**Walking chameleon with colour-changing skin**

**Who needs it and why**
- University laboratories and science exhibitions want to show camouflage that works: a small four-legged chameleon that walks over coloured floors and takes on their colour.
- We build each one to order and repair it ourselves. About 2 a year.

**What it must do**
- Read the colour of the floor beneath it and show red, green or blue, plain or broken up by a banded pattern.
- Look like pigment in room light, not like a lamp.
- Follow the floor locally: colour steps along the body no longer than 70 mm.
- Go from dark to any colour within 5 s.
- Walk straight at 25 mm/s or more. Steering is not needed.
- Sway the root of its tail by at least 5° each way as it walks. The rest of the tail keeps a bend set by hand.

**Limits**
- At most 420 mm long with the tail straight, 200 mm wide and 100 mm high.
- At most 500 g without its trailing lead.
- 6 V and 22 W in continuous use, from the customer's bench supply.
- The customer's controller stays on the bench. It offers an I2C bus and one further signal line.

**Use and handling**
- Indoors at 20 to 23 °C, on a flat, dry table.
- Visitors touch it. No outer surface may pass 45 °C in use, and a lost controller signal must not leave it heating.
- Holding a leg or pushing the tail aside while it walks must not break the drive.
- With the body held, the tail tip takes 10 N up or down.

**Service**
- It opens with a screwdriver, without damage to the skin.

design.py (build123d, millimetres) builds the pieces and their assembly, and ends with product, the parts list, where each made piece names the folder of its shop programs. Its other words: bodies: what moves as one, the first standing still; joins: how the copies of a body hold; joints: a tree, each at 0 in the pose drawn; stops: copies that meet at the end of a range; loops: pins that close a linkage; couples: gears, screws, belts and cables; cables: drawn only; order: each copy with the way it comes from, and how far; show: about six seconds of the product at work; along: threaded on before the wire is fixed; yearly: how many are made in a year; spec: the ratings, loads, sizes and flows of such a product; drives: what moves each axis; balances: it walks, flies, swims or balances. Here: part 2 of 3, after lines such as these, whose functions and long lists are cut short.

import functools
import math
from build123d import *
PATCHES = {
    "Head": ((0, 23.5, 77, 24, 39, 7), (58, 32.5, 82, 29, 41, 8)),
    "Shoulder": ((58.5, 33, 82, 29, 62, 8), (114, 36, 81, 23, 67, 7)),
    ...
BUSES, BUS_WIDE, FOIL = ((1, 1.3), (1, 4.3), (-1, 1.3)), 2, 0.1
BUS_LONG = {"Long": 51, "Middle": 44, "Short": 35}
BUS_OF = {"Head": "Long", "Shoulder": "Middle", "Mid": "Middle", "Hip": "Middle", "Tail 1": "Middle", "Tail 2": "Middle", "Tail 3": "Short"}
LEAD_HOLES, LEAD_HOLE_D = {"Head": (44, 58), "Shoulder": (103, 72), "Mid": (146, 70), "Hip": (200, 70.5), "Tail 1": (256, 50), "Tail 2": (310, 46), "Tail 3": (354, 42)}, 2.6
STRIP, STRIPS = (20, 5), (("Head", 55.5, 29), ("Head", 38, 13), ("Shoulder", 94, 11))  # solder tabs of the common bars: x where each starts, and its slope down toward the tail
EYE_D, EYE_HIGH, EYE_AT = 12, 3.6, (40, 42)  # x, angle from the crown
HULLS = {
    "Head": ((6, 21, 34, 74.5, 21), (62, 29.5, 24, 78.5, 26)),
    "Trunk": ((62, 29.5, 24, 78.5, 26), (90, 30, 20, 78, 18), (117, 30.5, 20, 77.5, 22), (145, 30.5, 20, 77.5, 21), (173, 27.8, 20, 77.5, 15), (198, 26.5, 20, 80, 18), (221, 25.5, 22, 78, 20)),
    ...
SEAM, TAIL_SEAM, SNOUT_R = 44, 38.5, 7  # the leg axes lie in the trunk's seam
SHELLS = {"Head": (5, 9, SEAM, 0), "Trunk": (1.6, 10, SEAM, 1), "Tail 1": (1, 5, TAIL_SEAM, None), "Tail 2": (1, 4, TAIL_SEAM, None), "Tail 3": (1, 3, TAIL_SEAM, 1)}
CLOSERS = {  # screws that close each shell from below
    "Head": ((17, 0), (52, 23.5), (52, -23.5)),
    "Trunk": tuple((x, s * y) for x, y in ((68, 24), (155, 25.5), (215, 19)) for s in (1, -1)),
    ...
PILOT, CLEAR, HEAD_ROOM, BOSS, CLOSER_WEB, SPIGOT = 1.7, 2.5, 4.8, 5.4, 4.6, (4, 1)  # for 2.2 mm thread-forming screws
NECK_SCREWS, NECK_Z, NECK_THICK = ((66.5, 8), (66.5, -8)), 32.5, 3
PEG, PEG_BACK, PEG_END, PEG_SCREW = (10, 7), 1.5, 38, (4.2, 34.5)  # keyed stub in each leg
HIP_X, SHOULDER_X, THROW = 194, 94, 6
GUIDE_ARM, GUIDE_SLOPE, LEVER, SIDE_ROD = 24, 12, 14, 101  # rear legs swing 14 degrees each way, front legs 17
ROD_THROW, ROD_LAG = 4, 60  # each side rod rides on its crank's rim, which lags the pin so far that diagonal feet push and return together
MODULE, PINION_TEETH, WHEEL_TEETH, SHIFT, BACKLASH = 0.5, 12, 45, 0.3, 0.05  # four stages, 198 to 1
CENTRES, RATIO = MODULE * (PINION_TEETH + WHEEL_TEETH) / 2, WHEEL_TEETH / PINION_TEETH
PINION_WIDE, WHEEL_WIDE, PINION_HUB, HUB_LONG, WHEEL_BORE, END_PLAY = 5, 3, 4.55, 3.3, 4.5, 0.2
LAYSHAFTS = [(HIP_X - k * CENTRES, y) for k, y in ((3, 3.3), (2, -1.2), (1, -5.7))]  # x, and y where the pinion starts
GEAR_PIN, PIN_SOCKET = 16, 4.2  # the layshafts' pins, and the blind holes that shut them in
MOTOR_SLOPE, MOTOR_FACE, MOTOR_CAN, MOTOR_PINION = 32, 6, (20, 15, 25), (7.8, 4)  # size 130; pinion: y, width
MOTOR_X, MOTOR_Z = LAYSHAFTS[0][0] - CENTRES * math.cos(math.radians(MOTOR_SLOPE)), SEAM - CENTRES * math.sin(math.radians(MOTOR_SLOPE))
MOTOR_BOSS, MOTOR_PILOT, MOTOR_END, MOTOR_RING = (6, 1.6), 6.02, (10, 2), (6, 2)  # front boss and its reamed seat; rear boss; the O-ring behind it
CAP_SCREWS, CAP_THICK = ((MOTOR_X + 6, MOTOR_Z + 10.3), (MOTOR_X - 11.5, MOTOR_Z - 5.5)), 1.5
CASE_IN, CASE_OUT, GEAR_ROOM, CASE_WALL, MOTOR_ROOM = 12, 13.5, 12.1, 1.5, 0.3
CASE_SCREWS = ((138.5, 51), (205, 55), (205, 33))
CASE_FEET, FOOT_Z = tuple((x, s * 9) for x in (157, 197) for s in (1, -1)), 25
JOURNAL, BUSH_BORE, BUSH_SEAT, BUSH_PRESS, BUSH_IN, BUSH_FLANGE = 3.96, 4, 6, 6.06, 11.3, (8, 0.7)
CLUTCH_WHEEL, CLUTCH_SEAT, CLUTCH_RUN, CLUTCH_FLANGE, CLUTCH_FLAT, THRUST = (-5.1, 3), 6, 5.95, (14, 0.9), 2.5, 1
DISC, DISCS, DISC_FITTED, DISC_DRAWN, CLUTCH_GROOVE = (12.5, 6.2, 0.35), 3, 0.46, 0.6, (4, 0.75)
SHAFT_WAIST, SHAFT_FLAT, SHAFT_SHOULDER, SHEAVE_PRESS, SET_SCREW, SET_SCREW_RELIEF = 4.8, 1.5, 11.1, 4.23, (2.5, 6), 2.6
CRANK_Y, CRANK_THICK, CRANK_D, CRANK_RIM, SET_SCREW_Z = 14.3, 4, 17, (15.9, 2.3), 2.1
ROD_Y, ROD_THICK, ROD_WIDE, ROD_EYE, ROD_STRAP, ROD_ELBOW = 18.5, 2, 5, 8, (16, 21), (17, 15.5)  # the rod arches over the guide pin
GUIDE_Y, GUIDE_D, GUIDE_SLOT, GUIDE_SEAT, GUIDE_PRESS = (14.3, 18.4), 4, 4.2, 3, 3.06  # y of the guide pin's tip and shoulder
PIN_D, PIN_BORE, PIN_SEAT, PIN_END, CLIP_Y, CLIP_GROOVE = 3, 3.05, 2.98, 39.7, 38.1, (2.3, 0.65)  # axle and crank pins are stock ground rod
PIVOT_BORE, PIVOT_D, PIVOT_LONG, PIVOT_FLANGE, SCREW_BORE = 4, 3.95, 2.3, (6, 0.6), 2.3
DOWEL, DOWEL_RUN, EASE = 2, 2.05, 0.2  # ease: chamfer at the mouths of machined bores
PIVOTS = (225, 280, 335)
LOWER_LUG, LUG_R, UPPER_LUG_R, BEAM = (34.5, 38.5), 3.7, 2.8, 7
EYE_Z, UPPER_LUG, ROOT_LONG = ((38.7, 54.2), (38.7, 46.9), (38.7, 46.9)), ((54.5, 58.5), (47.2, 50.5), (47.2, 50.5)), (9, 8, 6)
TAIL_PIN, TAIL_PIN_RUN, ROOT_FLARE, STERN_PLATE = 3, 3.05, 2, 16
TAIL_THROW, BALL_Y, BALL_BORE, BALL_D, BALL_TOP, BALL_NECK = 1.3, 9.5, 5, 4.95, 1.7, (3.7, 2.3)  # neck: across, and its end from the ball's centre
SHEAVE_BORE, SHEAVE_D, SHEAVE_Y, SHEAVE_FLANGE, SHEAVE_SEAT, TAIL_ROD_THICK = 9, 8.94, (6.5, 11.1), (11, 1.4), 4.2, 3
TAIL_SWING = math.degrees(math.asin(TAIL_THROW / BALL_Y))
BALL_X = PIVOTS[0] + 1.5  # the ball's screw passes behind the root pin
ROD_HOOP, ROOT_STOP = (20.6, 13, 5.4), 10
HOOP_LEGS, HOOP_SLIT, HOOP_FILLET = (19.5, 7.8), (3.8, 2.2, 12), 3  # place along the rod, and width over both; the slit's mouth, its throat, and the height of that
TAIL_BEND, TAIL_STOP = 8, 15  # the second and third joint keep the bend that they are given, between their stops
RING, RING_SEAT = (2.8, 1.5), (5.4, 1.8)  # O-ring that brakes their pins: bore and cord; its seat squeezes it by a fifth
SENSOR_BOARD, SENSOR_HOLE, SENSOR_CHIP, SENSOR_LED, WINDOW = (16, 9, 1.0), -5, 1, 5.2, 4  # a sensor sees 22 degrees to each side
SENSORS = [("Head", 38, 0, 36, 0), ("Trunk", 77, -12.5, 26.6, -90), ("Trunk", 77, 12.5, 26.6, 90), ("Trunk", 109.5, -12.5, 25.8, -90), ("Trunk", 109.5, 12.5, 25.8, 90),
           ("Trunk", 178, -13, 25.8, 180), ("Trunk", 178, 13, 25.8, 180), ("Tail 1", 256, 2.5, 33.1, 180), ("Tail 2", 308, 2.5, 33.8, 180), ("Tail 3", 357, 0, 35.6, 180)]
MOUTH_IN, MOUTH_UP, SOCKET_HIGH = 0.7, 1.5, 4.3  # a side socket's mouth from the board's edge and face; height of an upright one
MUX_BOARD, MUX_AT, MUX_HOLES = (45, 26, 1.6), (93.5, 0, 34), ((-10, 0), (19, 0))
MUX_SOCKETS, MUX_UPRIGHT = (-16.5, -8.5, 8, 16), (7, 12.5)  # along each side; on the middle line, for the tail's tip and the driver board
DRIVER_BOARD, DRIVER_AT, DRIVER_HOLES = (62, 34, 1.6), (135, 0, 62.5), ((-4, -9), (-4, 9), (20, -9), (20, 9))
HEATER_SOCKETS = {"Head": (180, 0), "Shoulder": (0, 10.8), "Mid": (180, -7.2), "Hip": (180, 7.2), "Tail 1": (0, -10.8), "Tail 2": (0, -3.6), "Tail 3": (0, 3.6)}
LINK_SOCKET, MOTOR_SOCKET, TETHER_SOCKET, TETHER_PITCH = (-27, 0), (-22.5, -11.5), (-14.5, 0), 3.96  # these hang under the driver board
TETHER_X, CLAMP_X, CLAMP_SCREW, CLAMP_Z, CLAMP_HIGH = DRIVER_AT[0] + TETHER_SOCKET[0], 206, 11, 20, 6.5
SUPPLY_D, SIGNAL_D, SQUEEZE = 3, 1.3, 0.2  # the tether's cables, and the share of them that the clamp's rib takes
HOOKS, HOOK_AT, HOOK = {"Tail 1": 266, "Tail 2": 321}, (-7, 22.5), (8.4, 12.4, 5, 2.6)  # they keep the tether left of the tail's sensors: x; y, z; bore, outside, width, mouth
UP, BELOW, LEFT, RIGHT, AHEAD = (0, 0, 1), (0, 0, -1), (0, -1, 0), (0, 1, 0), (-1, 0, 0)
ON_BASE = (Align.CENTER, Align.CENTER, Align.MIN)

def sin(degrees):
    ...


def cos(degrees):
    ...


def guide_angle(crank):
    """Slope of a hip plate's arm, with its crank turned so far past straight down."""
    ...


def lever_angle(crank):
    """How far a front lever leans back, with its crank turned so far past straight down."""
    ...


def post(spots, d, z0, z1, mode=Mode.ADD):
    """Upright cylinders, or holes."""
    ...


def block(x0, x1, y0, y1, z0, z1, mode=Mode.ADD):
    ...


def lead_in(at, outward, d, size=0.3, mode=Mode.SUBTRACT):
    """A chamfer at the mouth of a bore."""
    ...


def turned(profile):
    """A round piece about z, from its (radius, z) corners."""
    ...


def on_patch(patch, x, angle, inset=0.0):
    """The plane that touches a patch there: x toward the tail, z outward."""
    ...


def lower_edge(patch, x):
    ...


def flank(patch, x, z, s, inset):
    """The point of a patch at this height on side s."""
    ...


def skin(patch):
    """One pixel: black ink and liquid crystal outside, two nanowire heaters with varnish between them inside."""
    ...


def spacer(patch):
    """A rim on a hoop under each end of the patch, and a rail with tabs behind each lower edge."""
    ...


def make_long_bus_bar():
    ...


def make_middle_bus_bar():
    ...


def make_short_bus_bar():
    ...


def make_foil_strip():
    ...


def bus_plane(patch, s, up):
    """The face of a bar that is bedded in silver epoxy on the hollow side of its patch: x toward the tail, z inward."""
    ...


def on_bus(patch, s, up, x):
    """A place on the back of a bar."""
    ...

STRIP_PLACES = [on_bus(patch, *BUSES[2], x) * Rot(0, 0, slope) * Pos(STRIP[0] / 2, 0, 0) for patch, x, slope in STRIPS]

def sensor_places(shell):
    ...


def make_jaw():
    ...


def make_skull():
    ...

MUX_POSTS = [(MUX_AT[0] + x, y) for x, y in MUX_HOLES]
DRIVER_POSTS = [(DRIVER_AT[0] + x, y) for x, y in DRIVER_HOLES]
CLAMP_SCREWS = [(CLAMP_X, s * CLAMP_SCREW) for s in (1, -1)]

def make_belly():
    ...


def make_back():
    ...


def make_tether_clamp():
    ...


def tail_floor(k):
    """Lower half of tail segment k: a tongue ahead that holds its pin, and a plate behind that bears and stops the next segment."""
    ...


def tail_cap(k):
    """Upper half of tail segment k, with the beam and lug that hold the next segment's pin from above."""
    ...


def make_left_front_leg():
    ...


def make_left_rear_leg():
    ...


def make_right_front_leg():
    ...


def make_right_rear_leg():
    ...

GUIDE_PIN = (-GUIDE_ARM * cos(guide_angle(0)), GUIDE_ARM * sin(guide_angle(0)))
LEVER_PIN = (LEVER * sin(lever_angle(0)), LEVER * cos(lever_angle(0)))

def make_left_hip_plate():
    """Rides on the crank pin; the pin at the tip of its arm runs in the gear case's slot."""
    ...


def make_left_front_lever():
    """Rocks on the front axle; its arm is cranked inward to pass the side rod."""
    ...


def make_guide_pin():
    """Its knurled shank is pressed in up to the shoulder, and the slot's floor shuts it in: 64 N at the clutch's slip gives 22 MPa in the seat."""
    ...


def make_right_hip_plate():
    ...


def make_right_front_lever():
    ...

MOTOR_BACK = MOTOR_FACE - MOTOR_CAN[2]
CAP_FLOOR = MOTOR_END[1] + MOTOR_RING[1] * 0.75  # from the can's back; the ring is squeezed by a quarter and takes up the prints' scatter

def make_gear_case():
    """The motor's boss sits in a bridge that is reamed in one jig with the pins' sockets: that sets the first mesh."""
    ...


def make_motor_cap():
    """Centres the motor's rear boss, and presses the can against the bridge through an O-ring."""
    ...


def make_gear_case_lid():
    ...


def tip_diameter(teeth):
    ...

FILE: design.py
def toothed(teeth):
    """Involute teeth of 20 degrees, the first on +x."""
    shift, pitch = SHIFT if teeth == PINION_TEETH else -SHIFT, MODULE * teeth / 2
    base, tip, root = pitch * cos(20), tip_diameter(teeth) / 2, pitch - MODULE * (1.25 - shift)
    involute = lambda r: math.tan(math.acos(base / r)) - math.acos(base / r)
    half_tooth = lambda r: math.degrees((math.pi / 2 + 2 * shift * sin(20) / cos(20)) / teeth - BACKLASH / (2 * pitch) + involute(pitch) - involute(max(r, base)))
    at = lambda r, turn, s: (r * cos(turn + s * half_tooth(r)), r * sin(turn + s * half_tooth(r)))
    with BuildLine() as tooth:
        Polyline(at(base, -360 / teeth, 1), at(root, -360 / teeth, 1), at(root, 0, -1), at(base, 0, -1))
        for s in (-1, 1):
            ThreePointArc(*[at(r, 0, s) for r in (base, (base + tip) / 2, tip)])
        Line(at(tip, 0, -1), at(tip, 0, 1))
    return Face(Wire([edge.rotate(Axis.Z, 360 * k / teeth) for k in range(teeth) for edge in tooth.edges()]))


def gear(teeth, wide, bore):
    with BuildPart() as part:
        extrude(toothed(teeth), amount=wide, dir=UP)
        post([(0, 0)], bore, 0, wide, Mode.SUBTRACT)
        lead_in((0, 0, 0), BELOW, bore, EASE)
        lead_in((0, 0, wide), UP, bore, EASE)
    return part.part


def make_motor_pinion():
    return gear(PINION_TEETH, MOTOR_PINION[1], DOWEL)


def make_pinion():
    """Runs on its pin; the wheel of the stage before is pressed on its knurled hub."""
    with BuildPart() as part:
        extrude(toothed(PINION_TEETH), amount=PINION_WIDE, dir=UP)
        post([(0, 0)], PINION_HUB, PINION_WIDE, PINION_WIDE + HUB_LONG)
        chamfer(part.edges().sort_by(Axis.Z)[-1], 0.3)
        post([(0, 0)], DOWEL_RUN, 0, PINION_WIDE + HUB_LONG, Mode.SUBTRACT)
        lead_in((0, 0, 0), BELOW, DOWEL_RUN, EASE)
        lead_in((0, 0, PINION_WIDE + HUB_LONG), UP, DOWEL_RUN, EASE)
    return part.part


def make_wheel():
    return gear(WHEEL_TEETH, WHEEL_WIDE, WHEEL_BORE)


def make_clutch_wheel():
    return gear(WHEEL_TEETH, CLUTCH_WHEEL[1], CLUTCH_SEAT)


CRANK_LONG = CRANK_THICK + CRANK_RIM[1]
SHAFT_END = CRANK_Y + CRANK_LONG - 0.3
FLANGE_Y = sum(CLUTCH_WHEEL)
STACK_Y = CLUTCH_WHEEL[0] - THRUST  # where the disc springs start
GROOVE_Y = STACK_Y - DISCS * DISC_FITTED - THRUST - CLUTCH_GROOVE[1]
CLUTCH_FLAT_END = CLUTCH_WHEEL[0] + 0.3
SET_SCREW_X = SHAFT_FLAT + SET_SCREW[1] - ROD_THROW  # its outer end, in the crank
CRANK_HOLES = [(THROW * cos(ROD_LAG) - ROD_THROW, s * THROW * sin(ROD_LAG)) for s in (1, -1)]


def make_crankshaft():
    """Along z. Disc springs press the last wheel between the flange and a keyed plate: two greased faces, 5 mm in mean radius, that slip at 0.25 N m."""
    j, seat, groove = JOURNAL / 2, CLUTCH_RUN / 2, CLUTCH_GROOVE[0] / 2
    with BuildPart() as part:
        add(turned([(0, -SHAFT_END), (j - 0.3, -SHAFT_END), (j, 0.3 - SHAFT_END), (j, -SHAFT_SHOULDER), (seat - 0.3, -SHAFT_SHOULDER), (seat, 0.3 - SHAFT_SHOULDER),
                    (seat, GROOVE_Y), (groove, GROOVE_Y), (groove, GROOVE_Y + CLUTCH_GROOVE[1]), (seat, GROOVE_Y + CLUTCH_GROOVE[1]), (seat, FLANGE_Y),
                    (CLUTCH_FLANGE[0] / 2, FLANGE_Y), (CLUTCH_FLANGE[0] / 2, FLANGE_Y + CLUTCH_FLANGE[1]), (SHAFT_WAIST / 2, FLANGE_Y + CLUTCH_FLANGE[1]), (SHAFT_WAIST / 2, SHEAVE_Y[0]),
                    (SHEAVE_PRESS / 2, SHEAVE_Y[0]), (SHEAVE_PRESS / 2, SHEAVE_Y[1] - 0.4), (j, SHEAVE_Y[1]), (j, SHAFT_END - 0.3), (j - 0.3, SHAFT_END), (0, SHAFT_END)]))
        for s in (1, -1):  # flats for the cranks' set screws, half a turn apart
            block(-3, 3, s * SHAFT_FLAT, s * 3, s * CRANK_Y, s * SHAFT_END, Mode.SUBTRACT)
        block(-3, 3, -CLUTCH_FLAT, -4, -SHAFT_SHOULDER, CLUTCH_FLAT_END, Mode.SUBTRACT)  # keys the thrust plates
    return part.part


def make_thrust_plate():
    with BuildPart() as part:
        with BuildSketch():
            Circle(CLUTCH_SEAT / 2 + 0.05)
            with Locations((0, -CLUTCH_FLAT - 0.06)):
                Rectangle(10, 10, align=(Align.CENTER, Align.MIN), mode=Mode.INTERSECT)
        post([(0, 0)], CLUTCH_FLANGE[0], 0, THRUST)
        extrude(amount=THRUST, mode=Mode.SUBTRACT)
    return part.part


def make_crank():
    """A disc whose rim is the side rod's eccentric. The shaft lies on -x and the set screw comes from +x; each side's pin takes the hole that leads the rim."""
    with BuildPart() as part:
        post([(0, 0)], CRANK_RIM[0], 0, CRANK_LONG)
        chamfer(part.edges().sort_by(Axis.Z)[-1], 0.2)
        post([(0, 0)], CRANK_D, 0, CRANK_THICK)
        post([(-ROD_THROW, 0)], BUSH_BORE, 0, CRANK_LONG, Mode.SUBTRACT)
        lead_in((-ROD_THROW, 0, 0), BELOW, BUSH_BORE, EASE)
        post(CRANK_HOLES, PIN_SEAT, 0, CRANK_LONG, Mode.SUBTRACT)
        for x, y in CRANK_HOLES:
            lead_in((x, y, CRANK_LONG), UP, PIN_SEAT, EASE)
        with Locations(Plane((-ROD_THROW, 0, SET_SCREW_Z), z_dir=(1, 0, 0))):
            Cylinder(SET_SCREW[0] / 2, CRANK_D, align=ON_BASE, mode=Mode.SUBTRACT)  # M2.5
        with Locations(Plane((SET_SCREW_X, 0, SET_SCREW_Z), z_dir=(1, 0, 0))):
            Cylinder(SET_SCREW_RELIEF / 2, CRANK_D, align=ON_BASE, mode=Mode.SUBTRACT)
    return part.part


def clip_end(z):
    """The corners of a pin's end, from the clip's groove outward; z is where the body's middle lies."""
    r, (groove, wide) = PIN_D / 2, CLIP_GROOVE
    return [(r, z + CLIP_Y), (groove / 2, z + CLIP_Y), (groove / 2, z + CLIP_Y + wide), (r, z + CLIP_Y + wide), (r, z + PIN_END - 0.3), (r - 0.3, z + PIN_END), (0, z + PIN_END)]


def make_crank_pin():
    r = PIN_D / 2
    return turned([(0, 0), (r - 0.3, 0), (r, 0.3), *clip_end(-CRANK_Y)])


def make_front_axle():
    return turned([(r, -z) for r, z in clip_end(0)[::-1]] + clip_end(0))


def flanged(bore, d, long, flange):
    """A bush: the flange lies under z = 0, the sleeve above."""
    return turned([(bore / 2, -flange[1]), (flange[0] / 2, -flange[1]), (flange[0] / 2, 0), (d / 2, 0), (d / 2, long - 0.2), (d / 2 - 0.2, long), (bore / 2, long)])


def make_crankshaft_bush():
    """Its sleeve is knurled for the nylon case."""
    return flanged(BUSH_BORE, BUSH_PRESS, CASE_OUT - BUSH_IN, BUSH_FLANGE)


def make_pivot_bush():
    """With its screw it is the shoulder pin of a rod's eye."""
    return flanged(SCREW_BORE, PIVOT_D, PIVOT_LONG, PIVOT_FLANGE)


def make_eccentric():
    long = SHEAVE_Y[1] - SHEAVE_Y[0]
    with BuildPart() as part:
        post([(0, 0)], SHEAVE_D, 0, long)
        chamfer(part.edges().sort_by(Axis.Z)[-1], 0.2)
        post([(0, 0)], SHEAVE_FLANGE[0], 0, SHEAVE_FLANGE[1])
        post([(-TAIL_THROW, 0)], SHEAVE_SEAT, 0, long, Mode.SUBTRACT)
        lead_in((-TAIL_THROW, 0, 0), BELOW, SHEAVE_SEAT, EASE)
    return part.part


def make_pivot_ball():
    """The ball's centre is the origin; the neck points to +z."""
    with BuildPart() as part:
        Sphere(BALL_D / 2)
        split(bisect_by=Plane.XY.offset(-BALL_TOP))
        post([(0, 0)], BALL_NECK[0], 0, BALL_D / 2)
        split(bisect_by=Plane.XY.offset(BALL_NECK[1]), keep=Keep.BOTTOM)
        post([(0, 0)], SCREW_BORE, -BALL_TOP, BALL_NECK[1], Mode.SUBTRACT)
    return part.part


# The eyes of the flat links: place, bore and outside.
SIDE_ROD_EYES = ((0, *ROD_STRAP), (SIDE_ROD, PIVOT_BORE, ROD_EYE))
TAIL_ROD_EYES = ((0, SHEAVE_BORE, 14), (BALL_X - HIP_X, BALL_BORE, 8.5))


def link(shank, eyes, thick):
    with BuildPart() as part:
        with BuildSketch() as outline:
            add(shank)
            for x, _, outside in eyes:
                with Locations((x, 0)):
                    Circle(outside / 2)
            fillet([v for v in outline.vertices() if any(abs(math.hypot(v.X - x, v.Y) - outside / 2) < 0.01 for x, _, outside in eyes) and abs(v.Y) > 0.01], 2)
        extrude(amount=thick)
        for x, bore, _ in eyes:
            post([(x, 0)], bore, 0, thick, Mode.SUBTRACT)
    return part.part


def make_side_rod():
    with BuildSketch() as shank:
        with BuildLine():
            FilletPolyline((0, 0), ROD_ELBOW, (SIDE_ROD, 0), radius=8)
            offset(amount=ROD_WIDE / 2)
        make_face()
    return link(shank.sketch, SIDE_ROD_EYES, ROD_THICK)


def make_tail_rod():
    (high, outside, bore), (x, wide), (mouth, throat, throat_at) = ROD_HOOP, HOOP_LEGS, HOOP_SLIT
    middle = x + (wide - outside) / 2  # the hoop overhangs the gear case, clear of the stern
    slit = ((x, -ROD_WIDE / 2, mouth), (x, throat_at, throat), (middle, high, throat))
    with BuildSketch() as shank:
        Rectangle(TAIL_ROD_EYES[1][0], ROD_WIDE, align=(Align.MIN, Align.CENTER))
        with Locations((x, 0)):
            Rectangle(wide, high, align=(Align.CENTER, Align.MIN))
        with Locations((middle, high)):
            Circle(outside / 2)
        fillet([v for v in shank.vertices() if abs(abs(v.X - x) - wide / 2) < 0.01 and v.Y < high - 1], HOOP_FILLET)
        with Locations((middle, high)):
            Circle(bore / 2, mode=Mode.SUBTRACT)
        Polygon(*[(at + s * gap / 2, up) for s in (1, -1) for at, up, gap in slit[::s]], align=None, mode=Mode.SUBTRACT)
    return link(shank.sketch, TAIL_ROD_EYES, TAIL_ROD_THICK)


# ================================================================ circuit boards


def board(size, holes):
    with BuildPart() as part:
        with BuildSketch():
            RectangleRounded(*size[:2], 1)
            with Locations(*holes):
                Circle(1.2, mode=Mode.SUBTRACT)
        extrude(amount=size[2])
    return part.part


def make_sensor_board():
    return board(SENSOR_BOARD, [(SENSOR_HOLE, 0)])


def make_multiplexer_board():
    return board(MUX_BOARD, MUX_HOLES)


def make_driver_board():
    return board(DRIVER_BOARD, DRIVER_HOLES)


# ================================================================ bought parts


def make_motor():
    """Size 130 can: the front face on z = 0, two terminals on the back."""
    wide, flats, long = MOTOR_CAN
    with BuildPart() as part:
        with BuildSketch():
            Circle(wide / 2)
            Rectangle(wide, flats, mode=Mode.INTERSECT)
        extrude(amount=-long)
        post([(0, 0)], MOTOR_END[0], -long - MOTOR_END[1], -long)
        post([(0, 0)], MOTOR_BOSS[0], 0, MOTOR_BOSS[1])
        for s in (1, -1):
            block(s * 6, s * 8, -0.2, 0.2, -long - 3, -long)
        post([(0, 0)], DOWEL_RUN, -long, MOTOR_BOSS[1], Mode.SUBTRACT)
    return part.part


def dowel(d, long):
    r, c = d / 2, d / 10
    return turned([(0, 0), (r - c, 0), (r, c), (r, long - c), (r - c, long), (0, long)])


def tail_pin(k):
    long = UPPER_LUG[k - 1][1] - LOWER_LUG[0]
    with BuildPart() as part:
        add(dowel(TAIL_PIN, long))
        post([(0, 0)], TAIL_PIN + 0.08, long / 3, 2 * long / 3)
    return part.part


def o_ring(bore, cord):
    with BuildPart() as part:
        Torus((bore + cord) / 2, cord / 2)
    return part.part


def make_motor_shaft():
    long = MOTOR_CAN[2] + 9.3
    with BuildPart() as part:
        add(dowel(DOWEL, long))
        post([(0, 0)], DOWEL + 0.02, long - 7, long - 4)  # straight knurl under the pinion
    return part.part


def screw(long):
    with BuildPart() as part:
        add(turned([(0, -long), (0.2, -long), (1.1, 1.76 - long), (1.1, 0), (2.1, 0), (2.1, 1.06), (1.4, 1.83), (0, 1.83)]))
        block(-1.1, 1.1, -0.25, 0.25, 0.8, 2, Mode.SUBTRACT)
        block(-0.25, 0.25, -1.1, 1.1, 0.8, 2, Mode.SUBTRACT)
    return part.part


def make_set_screw():
    with BuildPart() as part:
        add(turned([(0, -SET_SCREW[1]), (0.95, -SET_SCREW[1]), (1.25, 0.3 - SET_SCREW[1]), (1.25, 0), (0, 0)]))
        with BuildSketch():
            RegularPolygon(0.65, 6, major_radius=False)
        extrude(amount=-1.2, mode=Mode.SUBTRACT)
    return part.part


def make_disc_spring():
    outside, bore, thick = DISC
    return turned([(outside / 2, 0), (outside / 2, thick), (bore / 2, DISC_DRAWN), (bore / 2, DISC_DRAWN - thick)])


def e_clip(groove, outside, thick):
    with BuildPart() as part:
        post([(0, 0)], outside, 0, thick)
        post([(0, 0)], groove, 0, thick, Mode.SUBTRACT)
        block(0, outside, -0.42 * groove, 0.42 * groove, 0, thick, Mode.SUBTRACT)
    return part.part


def dome(grow):
    with BuildPart() as part:
        with BuildSketch(Plane.XZ):
            with Locations((0, 1)):
                Ellipse(EYE_D / 2 - 0.3 + grow, EYE_HIGH - 1 + grow)
                Rectangle(10, 10, align=(Align.MIN, Align.MIN), mode=Mode.INTERSECT)
        revolve(axis=Axis.Z)
    return part.part


def make_eye_back():
    with BuildPart() as part:
        post([(0, 0)], EYE_D, 0, 1)
    return part.part


def make_eye_pupil():
    with BuildPart() as part:
        post([(0, 0)], 6.4, 0, 0.5)
    return part.part


def make_eye_dome():
    with BuildPart() as part:
        add(dome(0))
        add(dome(-0.3), mode=Mode.SUBTRACT)
    return part.part


def make_eye_lid():
    with BuildPart() as part:
        add(dome(0.3))
        add(dome(0), mode=Mode.SUBTRACT)
        with BuildSketch():
            with Locations((0, -8.8)):
                Circle(11)
        extrude(amount=5, mode=Mode.SUBTRACT)
    return part.part


# ================================================================ the pieces of each family


def make_head_skin():
    return skin("Head")


def make_shoulder_skin():
    return skin("Shoulder")


def make_mid_skin():
    return skin("Mid")


def make_hip_skin():
    return skin("Hip")


def make_tail_1_skin():
    return skin("Tail 1")


def make_tail_2_skin():
    return skin("Tail 2")


def make_tail_3_skin():
    return skin("Tail 3")


def make_head_spacer():
    return spacer("Head")


def make_shoulder_spacer():
    return spacer("Shoulder")


def make_mid_spacer():
    return spacer("Mid")


def make_hip_spacer():
    return spacer("Hip")


def make_tail_1_spacer():
    return spacer("Tail 1")


def make_tail_2_spacer():
    return spacer("Tail 2")


def make_tail_3_spacer():
    return spacer("Tail 3")


def make_tail_1_floor():
    return tail_floor(1)


def make_tail_1_cap():
    return tail_cap(1)


def make_tail_2_floor():
    return tail_floor(2)


def make_tail_2_cap():
    return tail_cap(2)


def make_tail_3_floor():
    return tail_floor(3)


def make_tail_3_cap():
    return tail_cap(3)


# ================================================================ assembly


def facing(at, z_dir, x_dir=(1, 0, 0)):
    return Plane(at, x_dir=x_dir, z_dir=z_dir).location


def about(x, z, angle):
    """On a cross axis at x, z; a positive angle swings the foot forward."""
    return Location((x, 0, z), (0, angle, 0))


def bend(x, angle):
    return Pos(x, 0, 0) * Rot(0, 0, angle) * Pos(-x, 0, 0)


def spot(place, *point):
    return list((place * Pos(*point)).position)


SIDES = {"left": (-1, 0), "right": (1, 180)}  # sign of y, angle of the crank
HIP = {side: about(HIP_X, SEAM + s * THROW, guide_angle(crank) - guide_angle(0)) for side, (s, crank) in SIDES.items()}
SHOULDER = {side: about(SHOULDER_X, SEAM, lever_angle(crank) - lever_angle(0)) for side, (s, crank) in SIDES.items()}
STRAPS = {side: Vector(HIP_X + ROD_THROW * sin(crank - ROD_LAG), s * ROD_Y, SEAM - ROD_THROW * cos(crank - ROD_LAG)) for side, (s, crank) in SIDES.items()}
RIM_WAY = {side: Vector(sin(crank - ROD_LAG), 0, -cos(crank - ROD_LAG)) for side, (_, crank) in SIDES.items()}  # from the shaft toward the middle of each crank
LEVER_PINS = {side: Vector(spot(SHOULDER[side], LEVER_PIN[0], s * ROD_Y, LEVER_PIN[1])) for side, (s, _) in SIDES.items()}
TAIL_1 = bend(PIVOTS[0], -TAIL_SWING)
TAIL_2 = TAIL_1 * bend(PIVOTS[1], TAIL_BEND)
TAIL_3 = TAIL_2 * bend(PIVOTS[2], TAIL_BEND)
PLACE = {"Tail 1": TAIL_1, "Tail 2": TAIL_2, "Tail 3": TAIL_3, **dict.fromkeys(("Head", "Shoulder", "Mid", "Hip", "Trunk"), Location())}
SENSOR_PLACES = [PLACE[shell] * place for shell in HULLS for place in sensor_places(shell)]
EYES = [on_patch("Head", EYE_AT[0], s * EYE_AT[1]).location * Rot(0, 0, 90 + s * 90) for s in (-1, 1)]
DOWN = Rot(180, 0, 0)

if __name__ == "__main__":
    short, long, ring, clip, strip = screw(6.5), screw(9.5), o_ring(*RING), e_clip(CLIP_GROOVE[0], 6, 0.6), make_foil_strip()
    pinion, wheel, crank, crank_pin, guide_pin, thrust_plate, disc = make_pinion(), make_wheel(), make_crank(), make_crank_pin(), make_guide_pin(), make_thrust_plate(), make_disc_spring()
    bush, pivot_bush, side_rod, sensor, set_screw = make_crankshaft_bush(), make_pivot_bush(), make_side_rod(), make_sensor_board(), make_set_screw()
    long_bar, middle_bar, short_bar = make_long_bus_bar(), make_middle_bus_bar(), make_short_bus_bar()
    bars = lambda size: [PLACE[patch] * bus_plane(patch, *bus).location for patch in PATCHES if BUS_OF[patch] == size for bus in BUSES]
    sides = [(side, s) for side, (s, _) in SIDES.items()]
    shaft = facing((HIP_X, 0, SEAM), RIGHT, RIM_WAY["right"].cross(Vector(RIGHT)))
    cranks = [facing((HIP_X, s * CRANK_Y, SEAM), (0, s, 0), RIM_WAY[side]) * Pos(ROD_THROW, 0, 0) for side, s in sides]
    pivots = [facing(LEVER_PINS[side] + Vector(0, s * (PIVOT_LONG - 0.1), 0), (0, s, 0)) for side, s in sides]
    assembly = Compound(children=[
        make_belly(),  # Belly-1
        make_back(),  # Back-1
        make_jaw(),  # Jaw-1
        make_skull(),  # Skull-1
        TAIL_1 * make_tail_1_floor(),  # Tail 1 floor-1
        TAIL_1 * make_tail_1_cap(),  # Tail 1 cap-1
        TAIL_2 * make_tail_2_floor(),  # Tail 2 floor-1
        TAIL_2 * make_tail_2_cap(),  # Tail 2 cap-1
        TAIL_3 * make_tail_3_floor(),  # Tail 3 floor-1
        TAIL_3 * make_tail_3_cap(),  # Tail 3 cap-1
        make_head_spacer(),  # Head spacer-1
        make_shoulder_spacer(),  # Shoulder spacer-1
        make_mid_spacer(),  # Mid spacer-1
        make_hip_spacer(),  # Hip spacer-1
        TAIL_1 * make_tail_1_spacer(),  # Tail 1 spacer-1
        TAIL_2 * make_tail_2_spacer(),  # Tail 2 spacer-1
        TAIL_3 * make_tail_3_spacer(),  # Tail 3 spacer-1
        make_head_skin(),  # Head skin-1
        make_shoulder_skin(),  # Shoulder skin-1
        make_mid_skin(),  # Mid skin-1
        make_hip_skin(),  # Hip skin-1
        TAIL_1 * make_tail_1_skin(),  # Tail 1 skin-1
        TAIL_2 * make_tail_2_skin(),  # Tail 2 skin-1
        TAIL_3 * make_tail_3_skin(),  # Tail 3 skin-1
        *[place * long_bar for place in bars("Long")],  # Long bus bar
        *[place * middle_bar for place in bars("Middle")],  # Middle bus bar
        *[place * short_bar for place in bars("Short")],  # Short bus bar
        *[place * strip for place in STRIP_PLACES],  # Foil strip
        *[place * make_eye_back() for place in EYES],  # Eye back
        *[place * Pos(s * 0.9, -1.8, 1) * make_eye_pupil() for place, s in zip(EYES, (1, -1))],  # Eye pupil
        *[place * make_eye_dome() for place in EYES],  # Eye dome
        *[place * make_eye_lid() for place in EYES],  # Eye lid
        SHOULDER["left"] * make_left_front_leg(),  # Left front leg-1
        SHOULDER["right"] * make_right_front_leg(),  # Right front leg-1
        HIP["left"] * make_left_rear_leg(),  # Left rear leg-1
        HIP["right"] * make_right_rear_leg(),  # Right rear leg-1
        *[joint[side] * Pos(PEG_SCREW[0], s * PEG_SCREW[1], -6) * DOWN * long for joint in (SHOULDER, HIP) for side, s in sides],  # Leg screw
        SHOULDER["left"] * make_left_front_lever(),  # Left front lever-1
        SHOULDER["right"] * make_right_front_lever(),  # Right front lever-1
        HIP["left"] * make_left_hip_plate(),  # Left hip plate-1
        HIP["right"] * make_right_hip_plate(),  # Right hip plate-1
        *[HIP[side] * facing((GUIDE_PIN[0], s * GUIDE_Y[1], GUIDE_PIN[1]), (0, s, 0)) * guide_pin for side, s in sides],  # Guide pin
        facing((SHOULDER_X, 0, SEAM), RIGHT) * make_front_axle(),  # Front axle-1
        *[facing((x, s * CLIP_Y, SEAM + s * throw), (0, s, 0), (0, 0, -1)) * clip for x, throw in ((SHOULDER_X, 0), (HIP_X, THROW)) for _, s in sides],  # Clip
        make_gear_case(),  # Gear case-1
        make_gear_case_lid(),  # Gear case lid-1
        *[facing((x, CASE_OUT, z), RIGHT) * short for x, z in CASE_SCREWS],  # Lid screw
        *[Pos(x, y, FOOT_Z - 2) * DOWN * short for x, y in CASE_FEET],  # Case screw
        facing((MOTOR_X, MOTOR_FACE, MOTOR_Z), RIGHT) * make_motor(),  # Motor-1
        facing((MOTOR_X, MOTOR_BACK - (MOTOR_END[1] + CAP_FLOOR) / 2, MOTOR_Z), RIGHT) * o_ring(*MOTOR_RING),  # Motor ring-1
        make_motor_cap(),  # Motor cap-1
        *[facing((x, MOTOR_BACK - CAP_THICK, z), LEFT) * short for x, z in CAP_SCREWS],  # Cap screw
        facing((MOTOR_X, MOTOR_BACK + 0.2, MOTOR_Z), RIGHT) * make_motor_shaft(),  # Motor shaft-1
        facing((MOTOR_X, MOTOR_PINION[0], MOTOR_Z), RIGHT, (cos(MOTOR_SLOPE), 0, sin(MOTOR_SLOPE))) * make_motor_pinion(),  # Motor pinion-1
        *[facing((x, y - END_PLAY - PIN_SOCKET + 0.5, SEAM), RIGHT) * dowel(DOWEL, GEAR_PIN) for x, y in LAYSHAFTS],  # Gear pin
        *[facing((x, y, SEAM), RIGHT) * pinion for x, y in LAYSHAFTS],  # Pinion
        *[facing((x, y + PINION_WIDE, SEAM), RIGHT) * wheel for x, y in LAYSHAFTS],  # Wheel
        shaft * make_crankshaft(),  # Crankshaft-1
        facing((HIP_X, CLUTCH_WHEEL[0], SEAM), RIGHT) * make_clutch_wheel(),  # Clutch wheel-1
        *[shaft * Pos(0, 0, y) * thrust_plate for y in (STACK_Y, GROOVE_Y + CLUTCH_GROOVE[1])],  # Thrust plate
        *[shaft * Pos(0, 0, STACK_Y + DISCS * (DISC_DRAWN - DISC_FITTED) / 2 - (k + k % 2) * DISC_DRAWN) * Rot(180 * (1 - k % 2), 0, 0) * disc for k in range(DISCS)],  # Disc spring
        shaft * Pos(0, 0, GROOVE_Y + 0.05) * Rot(0, 0, -90) * e_clip(CLUTCH_GROOVE[0], 9, 0.7),  # Clutch clip-1
        *[facing((HIP_X, s * CASE_OUT, SEAM), (0, -s, 0)) * bush for _, s in sides],  # Crankshaft bush
        *[place * crank for place in cranks],  # Crank
        *[facing((HIP_X, s * CRANK_Y, SEAM + s * THROW), (0, s, 0)) * crank_pin for _, s in sides],  # Crank pin
        *[place * facing((SET_SCREW_X, 0, SET_SCREW_Z), (1, 0, 0), UP) * set_screw for place in cranks],  # Set screw
        *[facing(STRAPS[side] + Vector(0, min(s, 0) * ROD_THICK, 0), RIGHT, LEVER_PINS[side] - STRAPS[side]) * side_rod for side, s in sides],  # Side rod
        facing((HIP_X + TAIL_THROW, SHEAVE_Y[0], SEAM), RIGHT) * make_eccentric(),  # Eccentric-1
        facing((HIP_X + TAIL_THROW, BALL_Y + TAIL_ROD_THICK / 2, SEAM), LEFT) * make_tail_rod(),  # Tail rod-1
        TAIL_1 * facing((BALL_X, BALL_Y, SEAM), LEFT) * make_pivot_ball(),  # Pivot ball-1
        TAIL_1 * facing((BALL_X, BALL_Y + BALL_TOP, SEAM), RIGHT) * long,  # Tail rod screw-1
        *[place * DOWN * pivot_bush for place in pivots],  # Pivot bush
        *[place * Pos(0, 0, PIVOT_FLANGE[1]) * long for place in pivots],  # Pivot screw
        TAIL_1 * Pos(PIVOTS[0], 0, LOWER_LUG[0]) * tail_pin(1),  # Root pin-1
        *[PLACE[f"Tail {k}"] * Pos(PIVOTS[k - 1], 0, LOWER_LUG[0]) * tail_pin(k) for k in (2, 3)],  # Tail pin
        *[place * Pos(x, 0, LOWER_LUG[1] - RING_SEAT[1] + RING[1] / 2) * ring for place, x in zip((TAIL_1, TAIL_2), PIVOTS[1:])],  # Friction ring
        *[PLACE[shell] * Pos(x, y, SHELLS[shell][2] - CLOSER_WEB) * DOWN * long for shell in HULLS for x, y in CLOSERS[shell]],  # Shell screw
        *[Pos(x, y, NECK_Z + NECK_THICK) * long for x, y in NECK_SCREWS],  # Neck screw
        *[place * sensor for place in SENSOR_PLACES],  # Sensor board
        *[place * Pos(SENSOR_HOLE, 0, SENSOR_BOARD[2]) * short for place in SENSOR_PLACES],  # Sensor screw
        Pos(MUX_AT) * make_multiplexer_board(),  # Multiplexer board-1
        *[Pos(x, y, MUX_AT[2] + MUX_BOARD[2]) * short for x, y in MUX_POSTS],  # Multiplexer screw
        Pos(DRIVER_AT) * make_driver_board(),  # Driver board-1
        *[Pos(x, y, DRIVER_AT[2] + DRIVER_BOARD[2]) * short for x, y in DRIVER_POSTS],  # Driver screw
        Pos(CLAMP_X, 0, CLAMP_Z) * make_tether_clamp(),  # Tether clamp-1

        *[Pos(x, y, CLAMP_Z - 4.5) * DOWN * long for x, y in CLAMP_SCREWS],  # Clamp screw
    ])


# ================================================================ harness
# Rails: 6 V 3.1 A for the heaters and 6 V 0.4 A (1.2 A at the start) for the motor, from the bench supply through its stop switch and the tether, each fused
#   and blocked against reversed leads on the driver board; 3.3 V 0.1 A from that board's regulator for logic, sensors and lamps. The controller stays on the bench.
# Tether: three black cables (motor rail, heater rail, return); white and blue are the I2C bus; green carries the controller's heartbeat, which it sends only while
#   every patch reads under 45 C. 0.1 s after the last beat a watchdog opens the heater rail and every switch, the motor's too.
# Motor: a bridge of four 4 A MOSFETs on the driver board, by a red and a black lead. No brake and no encoder.
# Heaters: two a patch, 0.7 A at most, interlocked so that only one is on (70 C if it stayed so); a MOSFET each and a 1 A fuse a patch on the driver board, by three
#   leads to the patch's bus bars. Each is read alone, with the others off, across one shunt in the rail.
# Colour sensors: ten, each by a four-core cable to its own channel of the multiplexer board, which one more joins to the driver board.
CORE = 0.55


def cable(d, colour, *corners, radius=None):
    """Straight runs and round bends through corners (shell, x, y, z), each in its own shell's coordinates."""
    points = [Vector(spot(PLACE[shell], *p)) for shell, *p in corners]
    bodies = [shell.lower() if shell.startswith("Tail") else "trunk" for shell, *_ in corners]
    ways = [(b - a).normalized() for a, b in zip(points, points[1:])]
    through = [(bodies[0], points[0], ways[0])]
    for body, at, before, after in zip(bodies[1:], points[1:], ways, ways[1:]):
        back = (radius or 3.3 * d) * math.tan(math.radians(before.get_angle(after)) / 2)
        through += [(body, at, after)] if back < d / 3 else [(body, at - before * back, before), (body, at + after * back, after)]
    through.append((bodies[-1], points[-1], ways[-1]))
    return {"d": d, "finish": f"{colour} rubber", "through": [[body, list(at), list(way)] for body, at, way in through]}


def bus_cable(*corners):
    """Four cores that keep their places in the bundle round every bend."""
    through = cable(1.3, "black", *corners, radius=3.7)["through"]
    ways = [Vector(way) for *_, way in through]
    sides = [ways[0].cross(Vector(UP) if abs(ways[0].Z) < 0.9 else Vector(AHEAD)).normalized()]
    for before, after in zip(ways, ways[1:]):
        sides.append(sides[-1] - (before + after) * (sides[-1].dot(after) / (1 + before.dot(after))))
    core = lambda a, b: [[body, list(Vector(at) + (side * a + side.cross(way) * b) * CORE / 2), list(way)] for (body, at, _), way, side in zip(through, ways, sides)]
    return [{"d": CORE, "finish": f"{colour} rubber", "through": core(a, b)} for colour, a, b in (("black", -1, -1), ("red", -1, 1), ("blue", 1, -1), ("yellow", 1, 1))]


def trunk(*points):
    return [("Trunk", *p) for p in points]


def sensor_cable(k, *way):
    shell, x, y, z, turn = SENSORS[k - 1]
    reach = SENSOR_BOARD[0] / 2 - MOUTH_IN
    at = lambda r: (shell, x + r * cos(turn), y + r * sin(turn), z + SENSOR_BOARD[2] + MOUTH_UP)
    return bus_cable(at(reach), at(reach + (6 if turn % 180 else 1.5)), *way)


def to_multiplexer(k, s, out):
    """The last run, into side socket k on side s."""
    x, z = MUX_AT[0] + MUX_SOCKETS[k], MUX_AT[2] + MUX_BOARD[2] + MOUTH_UP
    return trunk((x, s * out, z), (x, s * (MUX_BOARD[1] / 2 - MOUTH_IN), z))


def under_gears(y, s, out):
    """From the first tail joint along the keel, and round the tether's slot on side s."""
    return [("Tail 1", 240, y, 31.8), ("Tail 1", 227, y, 31.8), *trunk((222, y, 31), (217, y, 31), (208, y, 25.5), (150, y, 24.5), (137, s * out, 24.5))]


SOCKET_Z = DRIVER_AT[2] + DRIVER_BOARD[2] + MOUTH_UP


def heater_socket(patch, k, out=0.0):
    turn, along = HEATER_SOCKETS[patch]
    x, y = (along + k, sin(turn) * (DRIVER_BOARD[1] / 2 - MOUTH_IN + out)) if turn % 180 else (cos(turn) * (DRIVER_BOARD[0] / 2 - MOUTH_IN + out), along + k)
    return ("Trunk", DRIVER_AT[0] + x, y, SOCKET_Z)


# The way of each patch's leads from their holes, as (shell, x, y, z). The Back's double over to the far edge of the board, so that it lifts 110 mm while they
# are plugged in; the tail's lie in the open floors, beside the tongues, and in the stern's notch.
LEADS = {
    "Head": (("Head", 56, 0, 58), ("Trunk", 84, 0, SOCKET_Z)),
    "Shoulder": trunk((114, 0, 73.5), (188, 0, 73.5), (188, 10.8, SOCKET_Z)),
    "Mid": trunk((134, -7.2, 72.5), (68, -7.2, 72.5), (68, -7.2, SOCKET_Z)),
    "Hip": trunk((190, 7.2, 72.5), (68, 7.2, 72.5), (68, 7.2, SOCKET_Z)),
    "Tail 1": (("Tail 1", 246, -10, 45.7), ("Tail 1", 230, -10, 45.7), *trunk((215.5, -10, 45.7), (215.5, -10.8, SOCKET_Z))),
    "Tail 2": (("Tail 2", 302, -4.8, 44.6), ("Tail 2", 282, -4.8, 44.6), ("Tail 1", 274, -6, 44), ("Tail 1", 262, -10, 44), ("Tail 1", 230, -10, 44), *trunk((213.3, -10, 44), (213.3, -3.6, SOCKET_Z))),
    "Tail 3": (("Tail 3", 347, -4.8, 42.6), ("Tail 3", 337, -4.8, 42.6), ("Tail 2", 328, -4.8, 42.6), ("Tail 2", 282, -4.8, 42.6), ("Tail 1", 274, -6, 42.3), ("Tail 1", 262, -10, 42.3), ("Tail 1", 230, -10, 42.3),
               *trunk((211, -10, 42.3), (211, 3.6, SOCKET_Z))),
}
LEAD_D, SPREAD = 0.7, 0.5
# The first tail patch's common lead hangs outside, as a blue loop, and joins the others in the notch.
BLUE_LOOP = (("Tail 1", 267, -19.6, 37), ("Tail 1", 270, -22.5, 33), ("Tail 1", 279, -26.5, 17), *trunk((231, -34, 25), (223, -20, 26), (223, -20, 44), (223, -12.8, 44), (209, -12.8, 44), (209, -12.8, SOCKET_Z)))


def heater_leads(patch):
    """From each bar up the air gap, in through the hole on its side, and on side by side to the socket."""
    shell, (hole_x, hole_z) = patch if patch.startswith("Tail") else "Trunk", LEAD_HOLES[patch]
    for k, ((s, up), colour) in enumerate(zip(BUSES, ("red", "yellow", "blue")), -1):
        end, x = [heater_socket(patch, k, 5), heater_socket(patch, k)], hole_x + (k + 0.5) * 0.8 * (s > 0)
        if (patch, colour) == ("Tail 1", "blue"):
            yield cable(1, "#2a3fd0", (shell, *spot(on_bus(patch, s, up, BLUE_LOOP[0][1]), 0, 0.8, 0.45)), *BLUE_LOOP, *end)
        else:
            heights = [z for z in (lower_edge(patch, x) + up + 3,) if z < hole_z - 5] + [hole_z]
            way = [(name, *(v + SPREAD * k for v in point)) for name, *point in LEADS[patch]]
            gap = [spot(on_bus(patch, s, up, x), 0, 0, 0.4), *[flank(patch, x, z, s, 0.7) for z in heights], (x, way[0][2], hole_z)]
            yield cable(LEAD_D, colour, *[(shell, *point) for point in gap], *way, *end)


def tether(k, d, colour, keel, in_hook, *beyond):
    """From its socket along the keel, through the clamp and the tail's two hooks, and off to the left. in_hook: its y and z from their middle."""
    y, z = (k - 2.5) * TETHER_PITCH, CLAMP_Z - d / 2
    hooked = [(shell, x + along, HOOK_AT[0] + in_hook[0], HOOK_AT[1] + in_hook[1]) for shell, x in HOOKS.items() for along in (-20, 5)]
    return cable(d, colour, *trunk((TETHER_X, y, DRIVER_AT[2] - 10), (TETHER_X, y, z), (160, keel, z), (CLAMP_X + 10, keel, z)), *hooked, *trunk(*beyond), radius=11)


def motor_lead(s, colour):
    x, y = MOTOR_X + 7 * s, MOTOR_BACK - 3
    to_x, to_y = DRIVER_AT[0] + MOTOR_SOCKET[0], MOTOR_SOCKET[1] - s
    return cable(1.1, colour, *trunk((x, y, MOTOR_Z), (x, y - 4.6, MOTOR_Z), (122 - s, y - 3.6, 43 + s), (to_x, to_y, 43 + s), (to_x, to_y, DRIVER_AT[2] - 6)))


MUX_TOP = MUX_AT[2] + MUX_BOARD[2]
cables = [
    tether(0, SUPPLY_D, "black", -6.2, (-1.6, -0.9), (372, -32, 12), (425, -37, 7), (470, -34, 2)),
    tether(1, SUPPLY_D, "black", -3.1, (0, 1.8), (373, -30, 14.5), (425, -34, 9), (470, -31, 2)),
    tether(2, SUPPLY_D, "black", 0, (1.5, -0.9), (374, -28, 11), (425, -31, 7), (470, -28, 2)),
    tether(3, SIGNAL_D, "white", 2.5, (2.1, 2.6), (368, -17, 22), (397, -21.5, 20), (442, -32, 11), (470, -31, 5)),
    tether(4, SIGNAL_D, "#2a3fd0", 4, (3, 1.6), (368, -15.5, 21.5), (397, -19.5, 21), (443, -30, 11), (470, -29.5, 5)),
    tether(5, SIGNAL_D, "#2f9c86", 5.5, (3.4, 0.3), (368, -14, 22), (419, -12, 20), (445, -17, 20), (472, -29, 20)),
    motor_lead(1, "red"),
    motor_lead(-1, "black"),
    *bus_cable(*trunk((MUX_AT[0] + MUX_UPRIGHT[1], 0, MUX_TOP + SOCKET_HIGH), (MUX_AT[0] + MUX_UPRIGHT[1], 0, 44), (DRIVER_AT[0] + LINK_SOCKET[0], 0, 52), (DRIVER_AT[0] + LINK_SOCKET[0], 0, DRIVER_AT[2] - SOCKET_HIGH))),
    *sensor_cable(1, *trunk((60, 0, MUX_TOP + MOUTH_UP), (MUX_AT[0] - MUX_BOARD[0] / 2 + MOUTH_IN, 0, MUX_TOP + MOUTH_UP))),
    *[core for k, socket, s in ((2, 0, -1), (3, 0, 1), (4, 3, -1), (5, 3, 1)) for core in sensor_cable(k, *to_multiplexer(socket, s, 25.8))],
    *[core for k, s in ((6, -1), (7, 1)) for core in sensor_cable(k, *trunk((160, s * 17, 24.5), (126, s * 18, 24.5), (116, s * 20.5, 31.5)), *to_multiplexer(2, s, 20.5))],
    *sensor_cable(8, *under_gears(0, 1, 16), *trunk((125, 20, 26), (116, 22.5, 31), (93, 22.5, 31)), *to_multiplexer(1, 1, 22.5)),
    *sensor_cable(9, ("Tail 2", 292.5, -2, 32), ("Tail 2", 283, -2, 32), ("Tail 1", 273, -2, 32), ("Tail 1", 267, -4.6, 35.5), ("Tail 1", 246, -4.6, 35.5), *under_gears(-2, -1, 16), *trunk((125, -20, 26), (116, -22.5, 31), (93, -22.5, 31)), *to_multiplexer(1, -1, 22.5)),
    *sensor_cable(10, ("Tail 3", 341.5, 0, 32), ("Tail 2", 326, 0, 32), ("Tail 2", 317, 1, 39.3), ("Tail 2", 298, 2, 39.3), ("Tail 2", 291.5, 2, 32), ("Tail 2", 283, 2, 32), ("Tail 1", 273, 2, 32), ("Tail 1", 267, 7.2, 36.3), ("Tail 1", 247, 7.2, 36.3), *under_gears(2, 1, 14.5),
                 *trunk((123, 15.5, 24.5), (122, 15.5, 47), (MUX_AT[0] + MUX_UPRIGHT[0], 10, 47), (MUX_AT[0] + MUX_UPRIGHT[0], 0, 47), (MUX_AT[0] + MUX_UPRIGHT[0], 0, MUX_TOP + SOCKET_HIGH))),
    *[lead for patch in PATCHES for lead in heater_leads(patch)],
]


# ================================================================ product


def copies(name, *numbers):
    return [f"{name}-{n}" for n in numbers]


def upto(name, last, first=1):
    return copies(name, *range(first, last + 1))


def made(name, material, finish):
    return {name: {"folder": name.lower().replace(" ", "_"), "material": material, "finish": finish}}


def put(names, way=UP, travel=20):
    return {"put": [names] if isinstance(names, str) else names, "from": list(way), "travel": travel}


def hinge(name, on, moves, at, axis, **more):
    return {"name": name, "type": "hinge", "on": on, "moves": moves, "at": list(at), "axis": list(axis), **more}


def bus_bars(patch):
    k = [p for p in PATCHES if BUS_OF[p] == BUS_OF[patch]].index(patch)
    return upto(f"{BUS_OF[patch]} bus bar", 3 * k + 3, 3 * k + 1)


def strips(patch):
    return [f"Foil strip-{n}" for n, (of, *_) in enumerate(STRIPS, 1) if of == patch]


def shoulder_range(crank):
    angles = [lever_angle(a) - lever_angle(crank) for a in range(360)]
    return [math.floor(min(angles) * 10) / 10, math.ceil(max(angles) * 10) / 10]


TAILS = ("Tail 1", "Tail 2", "Tail 3")
LEGS = ("Left front leg", "Right front leg", "Left rear leg", "Right rear leg")
CARRIERS = ("Left front lever", "Right front lever", "Left hip plate", "Right hip plate")
EYE_PARTS = {"Eye back": "white plastic", "Eye pupil": "black plastic", "Eye dome": "clear", "Eye lid": "#79c45f plastic"}
SEATS = {"Head": "Skull-1", "Shoulder": "Back-1", "Mid": "Back-1", "Hip": "Back-1", **{t: f"{t} cap-1" for t in TAILS}}
MOTOR = "DC motor size 130, 6 V 0.4 A, 9000 rpm at 1.2 mN m"
SCREWS = {6.5: ("Sensor", "Lid", "Cap", "Case", "Multiplexer", "Driver"), 9.5: ("Leg", "Shell", "Neck", "Clamp", "Pivot", "Tail rod")}
PINS = ("Root pin-1", "Tail pin-1", "Tail pin-2")
CLUTCH = ("Clutch wheel-1", "Thrust plate-1", *upto("Disc spring", DISCS), "Thrust plate-2")
BEND_RANGE = [-TAIL_STOP - TAIL_BEND, TAIL_STOP - TAIL_BEND]

pieces = {
    **{f"{use} screw": {"bought": f"TAPPING 2.2x{long}"} for long, uses in SCREWS.items() for use in uses},
    "Set screw": {"bought": f"ISO4026 M{SET_SCREW[0]}x{SET_SCREW[1]}"},
    "Clutch clip": {"bought": f"DIN6799 {CLUTCH_GROOVE[0]}"},
    "Disc spring": {"bought": "disc spring DIN 2093 C 12.5 (12.5 x 6.2 x 0.35, 0.8 free)", "material": "spring steel", "finish": "blackened steel", "grams": 0.25, "flexible": True},
    "Clip": {"bought": "DIN6799 2.3"},
    "Gear pin": {"bought": f"ISO2338 {DOWEL}x{GEAR_PIN}"},
    "Tail pin": {"bought": "centre-grooved pin ISO 8742 3 x 16", "material": "steel", "finish": "steel", "grams": 0.89},
    "Root pin": {"bought": "centre-grooved pin ISO 8742 3 x 24", "material": "steel", "finish": "steel", "grams": 1.33},
    "Motor ring": {"bought": f"ORING {MOTOR_RING[0]}x{MOTOR_RING[1]}"},
    "Friction ring": {"bought": f"ORING {RING[0]}x{RING[1]}"},
    "Motor": {"bought": MOTOR, "material": "steel", "finish": "zinc steel", "grams": 17},
    "Motor shaft": {"bought": MOTOR, "material": "steel", "finish": "steel", "grams": 0.85},
    **{name: {"bought": "wobble eye 12 mm with lid, self-adhesive", "material": "PS", "finish": finish, "grams": 0.05} for name, finish in EYE_PARTS.items()},
}
for names, material, finish in (
    ([f"{p} skin" for p in PATCHES][:5], "PET", "#06464a plastic"),
    ([f"{p} skin" for p in PATCHES][5:], "PET", "#094a3a plastic"),
    ([f"{p} spacer" for p in PATCHES], "PA12", "#bdbba8 plastic"),
    (LEGS, "PA12", "#35594a paint"),
    (["Belly", "Back", "Jaw", "Skull", "Tether clamp", *[f"{t} {part}" for t in TAILS for part in ("floor", "cap")], *CARRIERS], "PA12", "black plastic"),
    (["Gear case", "Gear case lid", "Motor cap"], "PA12", "grey plastic"),
    (["Wheel", "Tail rod"], "acetal (POM)", "white plastic"),
    (["Motor pinion", "Pinion", "Eccentric", "Pivot ball"], "brass C360", "brass"),
    (["Side rod"], "brass C260", "brass"),
    (["Crankshaft bush", "Clutch wheel"], "phosphor bronze", "bronze"),
    (["Crankshaft", "Crank pin", "Front axle"], "alloy steel 42CrMo4", "steel"),
    (["Pivot bush", "Guide pin"], "stainless steel 303", "stainless steel"),
    (["Thrust plate"], "stainless steel 304", "stainless steel"),
    (["Crank"], "aluminium 7075-T6", "aluminium"),
    ([*[f"{size} bus bar" for size in BUS_LONG], "Foil strip"], "copper", "copper"),
    (["Sensor board", "Multiplexer board", "Driver board"], "FR4", "green plastic"),
):
    for name in names:
        pieces |= made(name, material, finish)

covering = lambda patch: [f"{patch} spacer-1", f"{patch} skin-1", *bus_bars(patch)]
closers = lambda shell: [f"Shell screw-{n}" for n, of in enumerate((of for of in HULLS for _ in CLOSERS[of]), 1) if of == shell]
segment = lambda k: [f"Tail {k} floor-1", f"Tail {k} cap-1", *covering(f"Tail {k}"), *closers(f"Tail {k}"), PINS[k - 1], f"Sensor board-{7 + k}", f"Sensor screw-{7 + k}"]
clad = lambda *patches: [put(f"{p} spacer-1", UP, 55) for p in patches] + [put(f"@{p} patch", (-sin(45), 0, cos(45)) if p == "Head" else UP, 70) for p in patches]
STAGES = ("first layshaft", "second layshaft", "third layshaft")

product = {
    "name": "Chameleon robot with colour-changing skin",
    "yearly": 2,
    "pieces": pieces,
    "bodies": {
        "trunk": ["Belly-1"],
        "crankshaft": ["Crankshaft-1", *CLUTCH, "Clutch clip-1", "Eccentric-1", *[c for name in ("Crank", "Crank pin", "Set screw") for c in upto(name, 2)], *copies("Clip", 3, 4)],
        "rotor": ["Motor shaft-1", "Motor pinion-1"],
        **{stage: [f"Pinion-{k}", f"Wheel-{k}"] for k, stage in enumerate(STAGES, 1)},
        **{f"{side} front leg": [f"{side.title()} front leg-1", f"{side.title()} front lever-1", f"Leg screw-{k}", f"Pivot bush-{k}", f"Pivot screw-{k}"] for k, side in enumerate(SIDES, 1)},
        **{f"{side} rear leg": [f"{side.title()} rear leg-1", f"{side.title()} hip plate-1", f"Leg screw-{k + 2}", f"Guide pin-{k}"] for k, side in enumerate(SIDES, 1)},
        **{f"{side} rod": [f"Side rod-{k}"] for k, side in enumerate(SIDES, 1)},
        "tail rod": ["Tail rod-1"],
        "tail 1": [*segment(1), "Pivot ball-1", "Tail rod screw-1", "Friction ring-1"],
        "tail 2": [*segment(2), "Friction ring-2"],
        "tail 3": segment(3),
    },
    "joins": [
        # The bars' glue is silver epoxy, which carries the heaters' current
        *[join for p in PATCHES for join in ([f"{p} spacer-1", SEATS[p], "glue"], [f"{p} skin-1", f"{p} spacer-1", "glue"], *[[bar, f"{p} skin-1", "glue"] for bar in bus_bars(p)])],
        *[[strip, bus_bars(p)[2], "solder"] for p in PATCHES for strip in strips(p)],
        *[[eye, "Head skin-1", "glue"] for eye in upto("Eye back", 2)],
        *[[f"Wheel-{k}", f"Pinion-{k}", "press"] for k in (1, 2, 3)],
        *[[pin, "Gear case-1", "press"] for pin in upto("Gear pin", 3)],
        *[[f"Crank pin-{k}", f"Crank-{k}", "press"] for k in (1, 2)],
        ["Motor pinion-1", "Motor shaft-1", "press"],
        ["Eccentric-1", "Crankshaft-1", "press"],
        ["Crankshaft bush-1", "Gear case-1", "press"],
        ["Crankshaft bush-2", "Gear case lid-1", "press"],
        ["Guide pin-1", "Left hip plate-1", "press"],
        ["Guide pin-2", "Right hip plate-1", "press"],
        *[[pin, f"Tail {k} floor-1", "press"] for k, pin in enumerate(PINS, 1)],
    ],
    "joints": [
        hinge("stride", "trunk", "crankshaft", (HIP_X, 0, SEAM), LEFT),
        hinge("rotor", "trunk", "rotor", (MOTOR_X, MOTOR_FACE, MOTOR_Z), LEFT),
        *[hinge(stage, "trunk", stage, (x, y + PINION_WIDE, SEAM), LEFT) for stage, (x, y) in zip(STAGES, LAYSHAFTS)],
        *[hinge(f"{side} shoulder", "trunk", f"{side} front leg", (SHOULDER_X, s * 28, SEAM), RIGHT, range=shoulder_range(crank)) for side, (s, crank) in SIDES.items()],
        *[hinge(f"{side} hip", "crankshaft", f"{side} rear leg", (HIP_X, s * 28, SEAM + s * THROW), RIGHT) for side, (s, _) in SIDES.items()],
        *[hinge(f"{side} rod", "crankshaft", f"{side} rod", STRAPS[side] + Vector(0, s, 0), RIGHT) for side, (s, _) in SIDES.items()],
        hinge("tail rod", "crankshaft", "tail rod", (HIP_X + TAIL_THROW, BALL_Y, SEAM), RIGHT),
        hinge("tail 1", "trunk", "tail 1", (PIVOTS[0], 0, SEAM), UP, range=[-0.1, math.ceil(2 * TAIL_SWING)]),  # the eccentric's throw
        *[hinge(f"tail {k}", f"tail {k - 1}", f"tail {k}", spot(PLACE[f"Tail {k}"], PIVOTS[k - 1], 0, SEAM), UP, range=BEND_RANGE, holds_by=[f"Friction ring-{k - 1}", PINS[k - 1]]) for k in (2, 3)],
    ],
    "stops": [{"joint": f"tail {k}", "at": end, "between": [f"Tail {k} floor-1", f"Tail {k - 1} floor-1"]} for k in (2, 3) for end in BEND_RANGE],
    "loops": [
        *[{"between": [f"{side} rod", f"{side} front leg"], "at": list(LEVER_PINS[side] + Vector(0, s, 0)), "axis": RIGHT} for side, (s, _) in SIDES.items()],
        *[{"between": ["trunk", f"{side} rear leg"], "type": "slot", "at": spot(HIP[side], GUIDE_PIN[0], s * 17, GUIDE_PIN[1]), "axis": RIGHT, "along": [-cos(GUIDE_SLOPE), 0, sin(GUIDE_SLOPE)]} for side, (s, _) in SIDES.items()],
        {"between": ["tail rod", "tail 1"], "type": "slot", "at": spot(TAIL_1, BALL_X, BALL_Y, SEAM), "axis": UP, "along": RIGHT},
    ],
    "couples": [
        {"follows": STAGES[2], "drive": "stride", "ratio": -RATIO, "between": ["Pinion-3", "Clutch wheel-1"]},
        {"follows": STAGES[1], "drive": STAGES[2], "ratio": -RATIO, "between": ["Pinion-2", "Wheel-3"]},
        {"follows": STAGES[0], "drive": STAGES[1], "ratio": -RATIO, "between": ["Pinion-1", "Wheel-2"]},
        {"follows": "rotor", "drive": STAGES[0], "ratio": -RATIO, "between": ["Motor pinion-1", "Wheel-1"]},
    ],
    # 1.2 mN m x 198 x 0.9 a stage; the clutch slips at the peak. Walking takes 0.02 N m, and a stride is 50 mm.
    "drives": [{"joint": "stride", "by": ["Motor-1", "Motor shaft-1"], "rated": 0.15, "peak": 0.25, "speed": 270}],
    "balances": True,  # it walks, and rocks by a degree from one diagonal pair of feet to the other; it also stands without power
    "cables": cables,
    # Heater leads go out through their cover's holes and are soldered to the bars before the patch is glued on. The tail's caps go on from the tip, each over the leads
    "order": [
        *[{"group": f"{p} patch", "steps": [put(f"{p} skin-1"), *[put(bar, bus_plane(p, *bus).z_dir, 5) for bar, bus in zip(bus_bars(p), BUSES)], *[put(strip, bus_plane(p, *BUSES[2]).z_dir, 5) for strip in strips(p)]]} for p in PATCHES],
        {"group": "skull", "steps": [put("Skull-1"), *clad("Head"), *[put([f"{name}-{k}" for name in EYE_PARTS], Plane(place).z_dir) for k, place in enumerate(EYES, 1)]]},
        {"group": "back", "steps": [put("Back-1"), *clad("Shoulder", "Mid", "Hip")]},
        *[{"group": f"{t.lower()} cap", "steps": [put(SEATS[t]), *clad(t)]} for t in TAILS],
        put("Belly-1"),
        put(upto("Sensor board", 7, 2), UP, 30),
        put(upto("Sensor screw", 7, 2), UP, 30),
        {"group": "head", "steps": [put("Jaw-1"), put("Sensor board-1"), put("Sensor screw-1"), put("@skull", UP, 40), put(closers("Head"), BELOW, 30)]},
        put("@head", AHEAD, 30),
        put(upto("Neck screw", 2)),
        put("Multiplexer board-1", UP, 25),
        put(upto("Multiplexer screw", 2)),
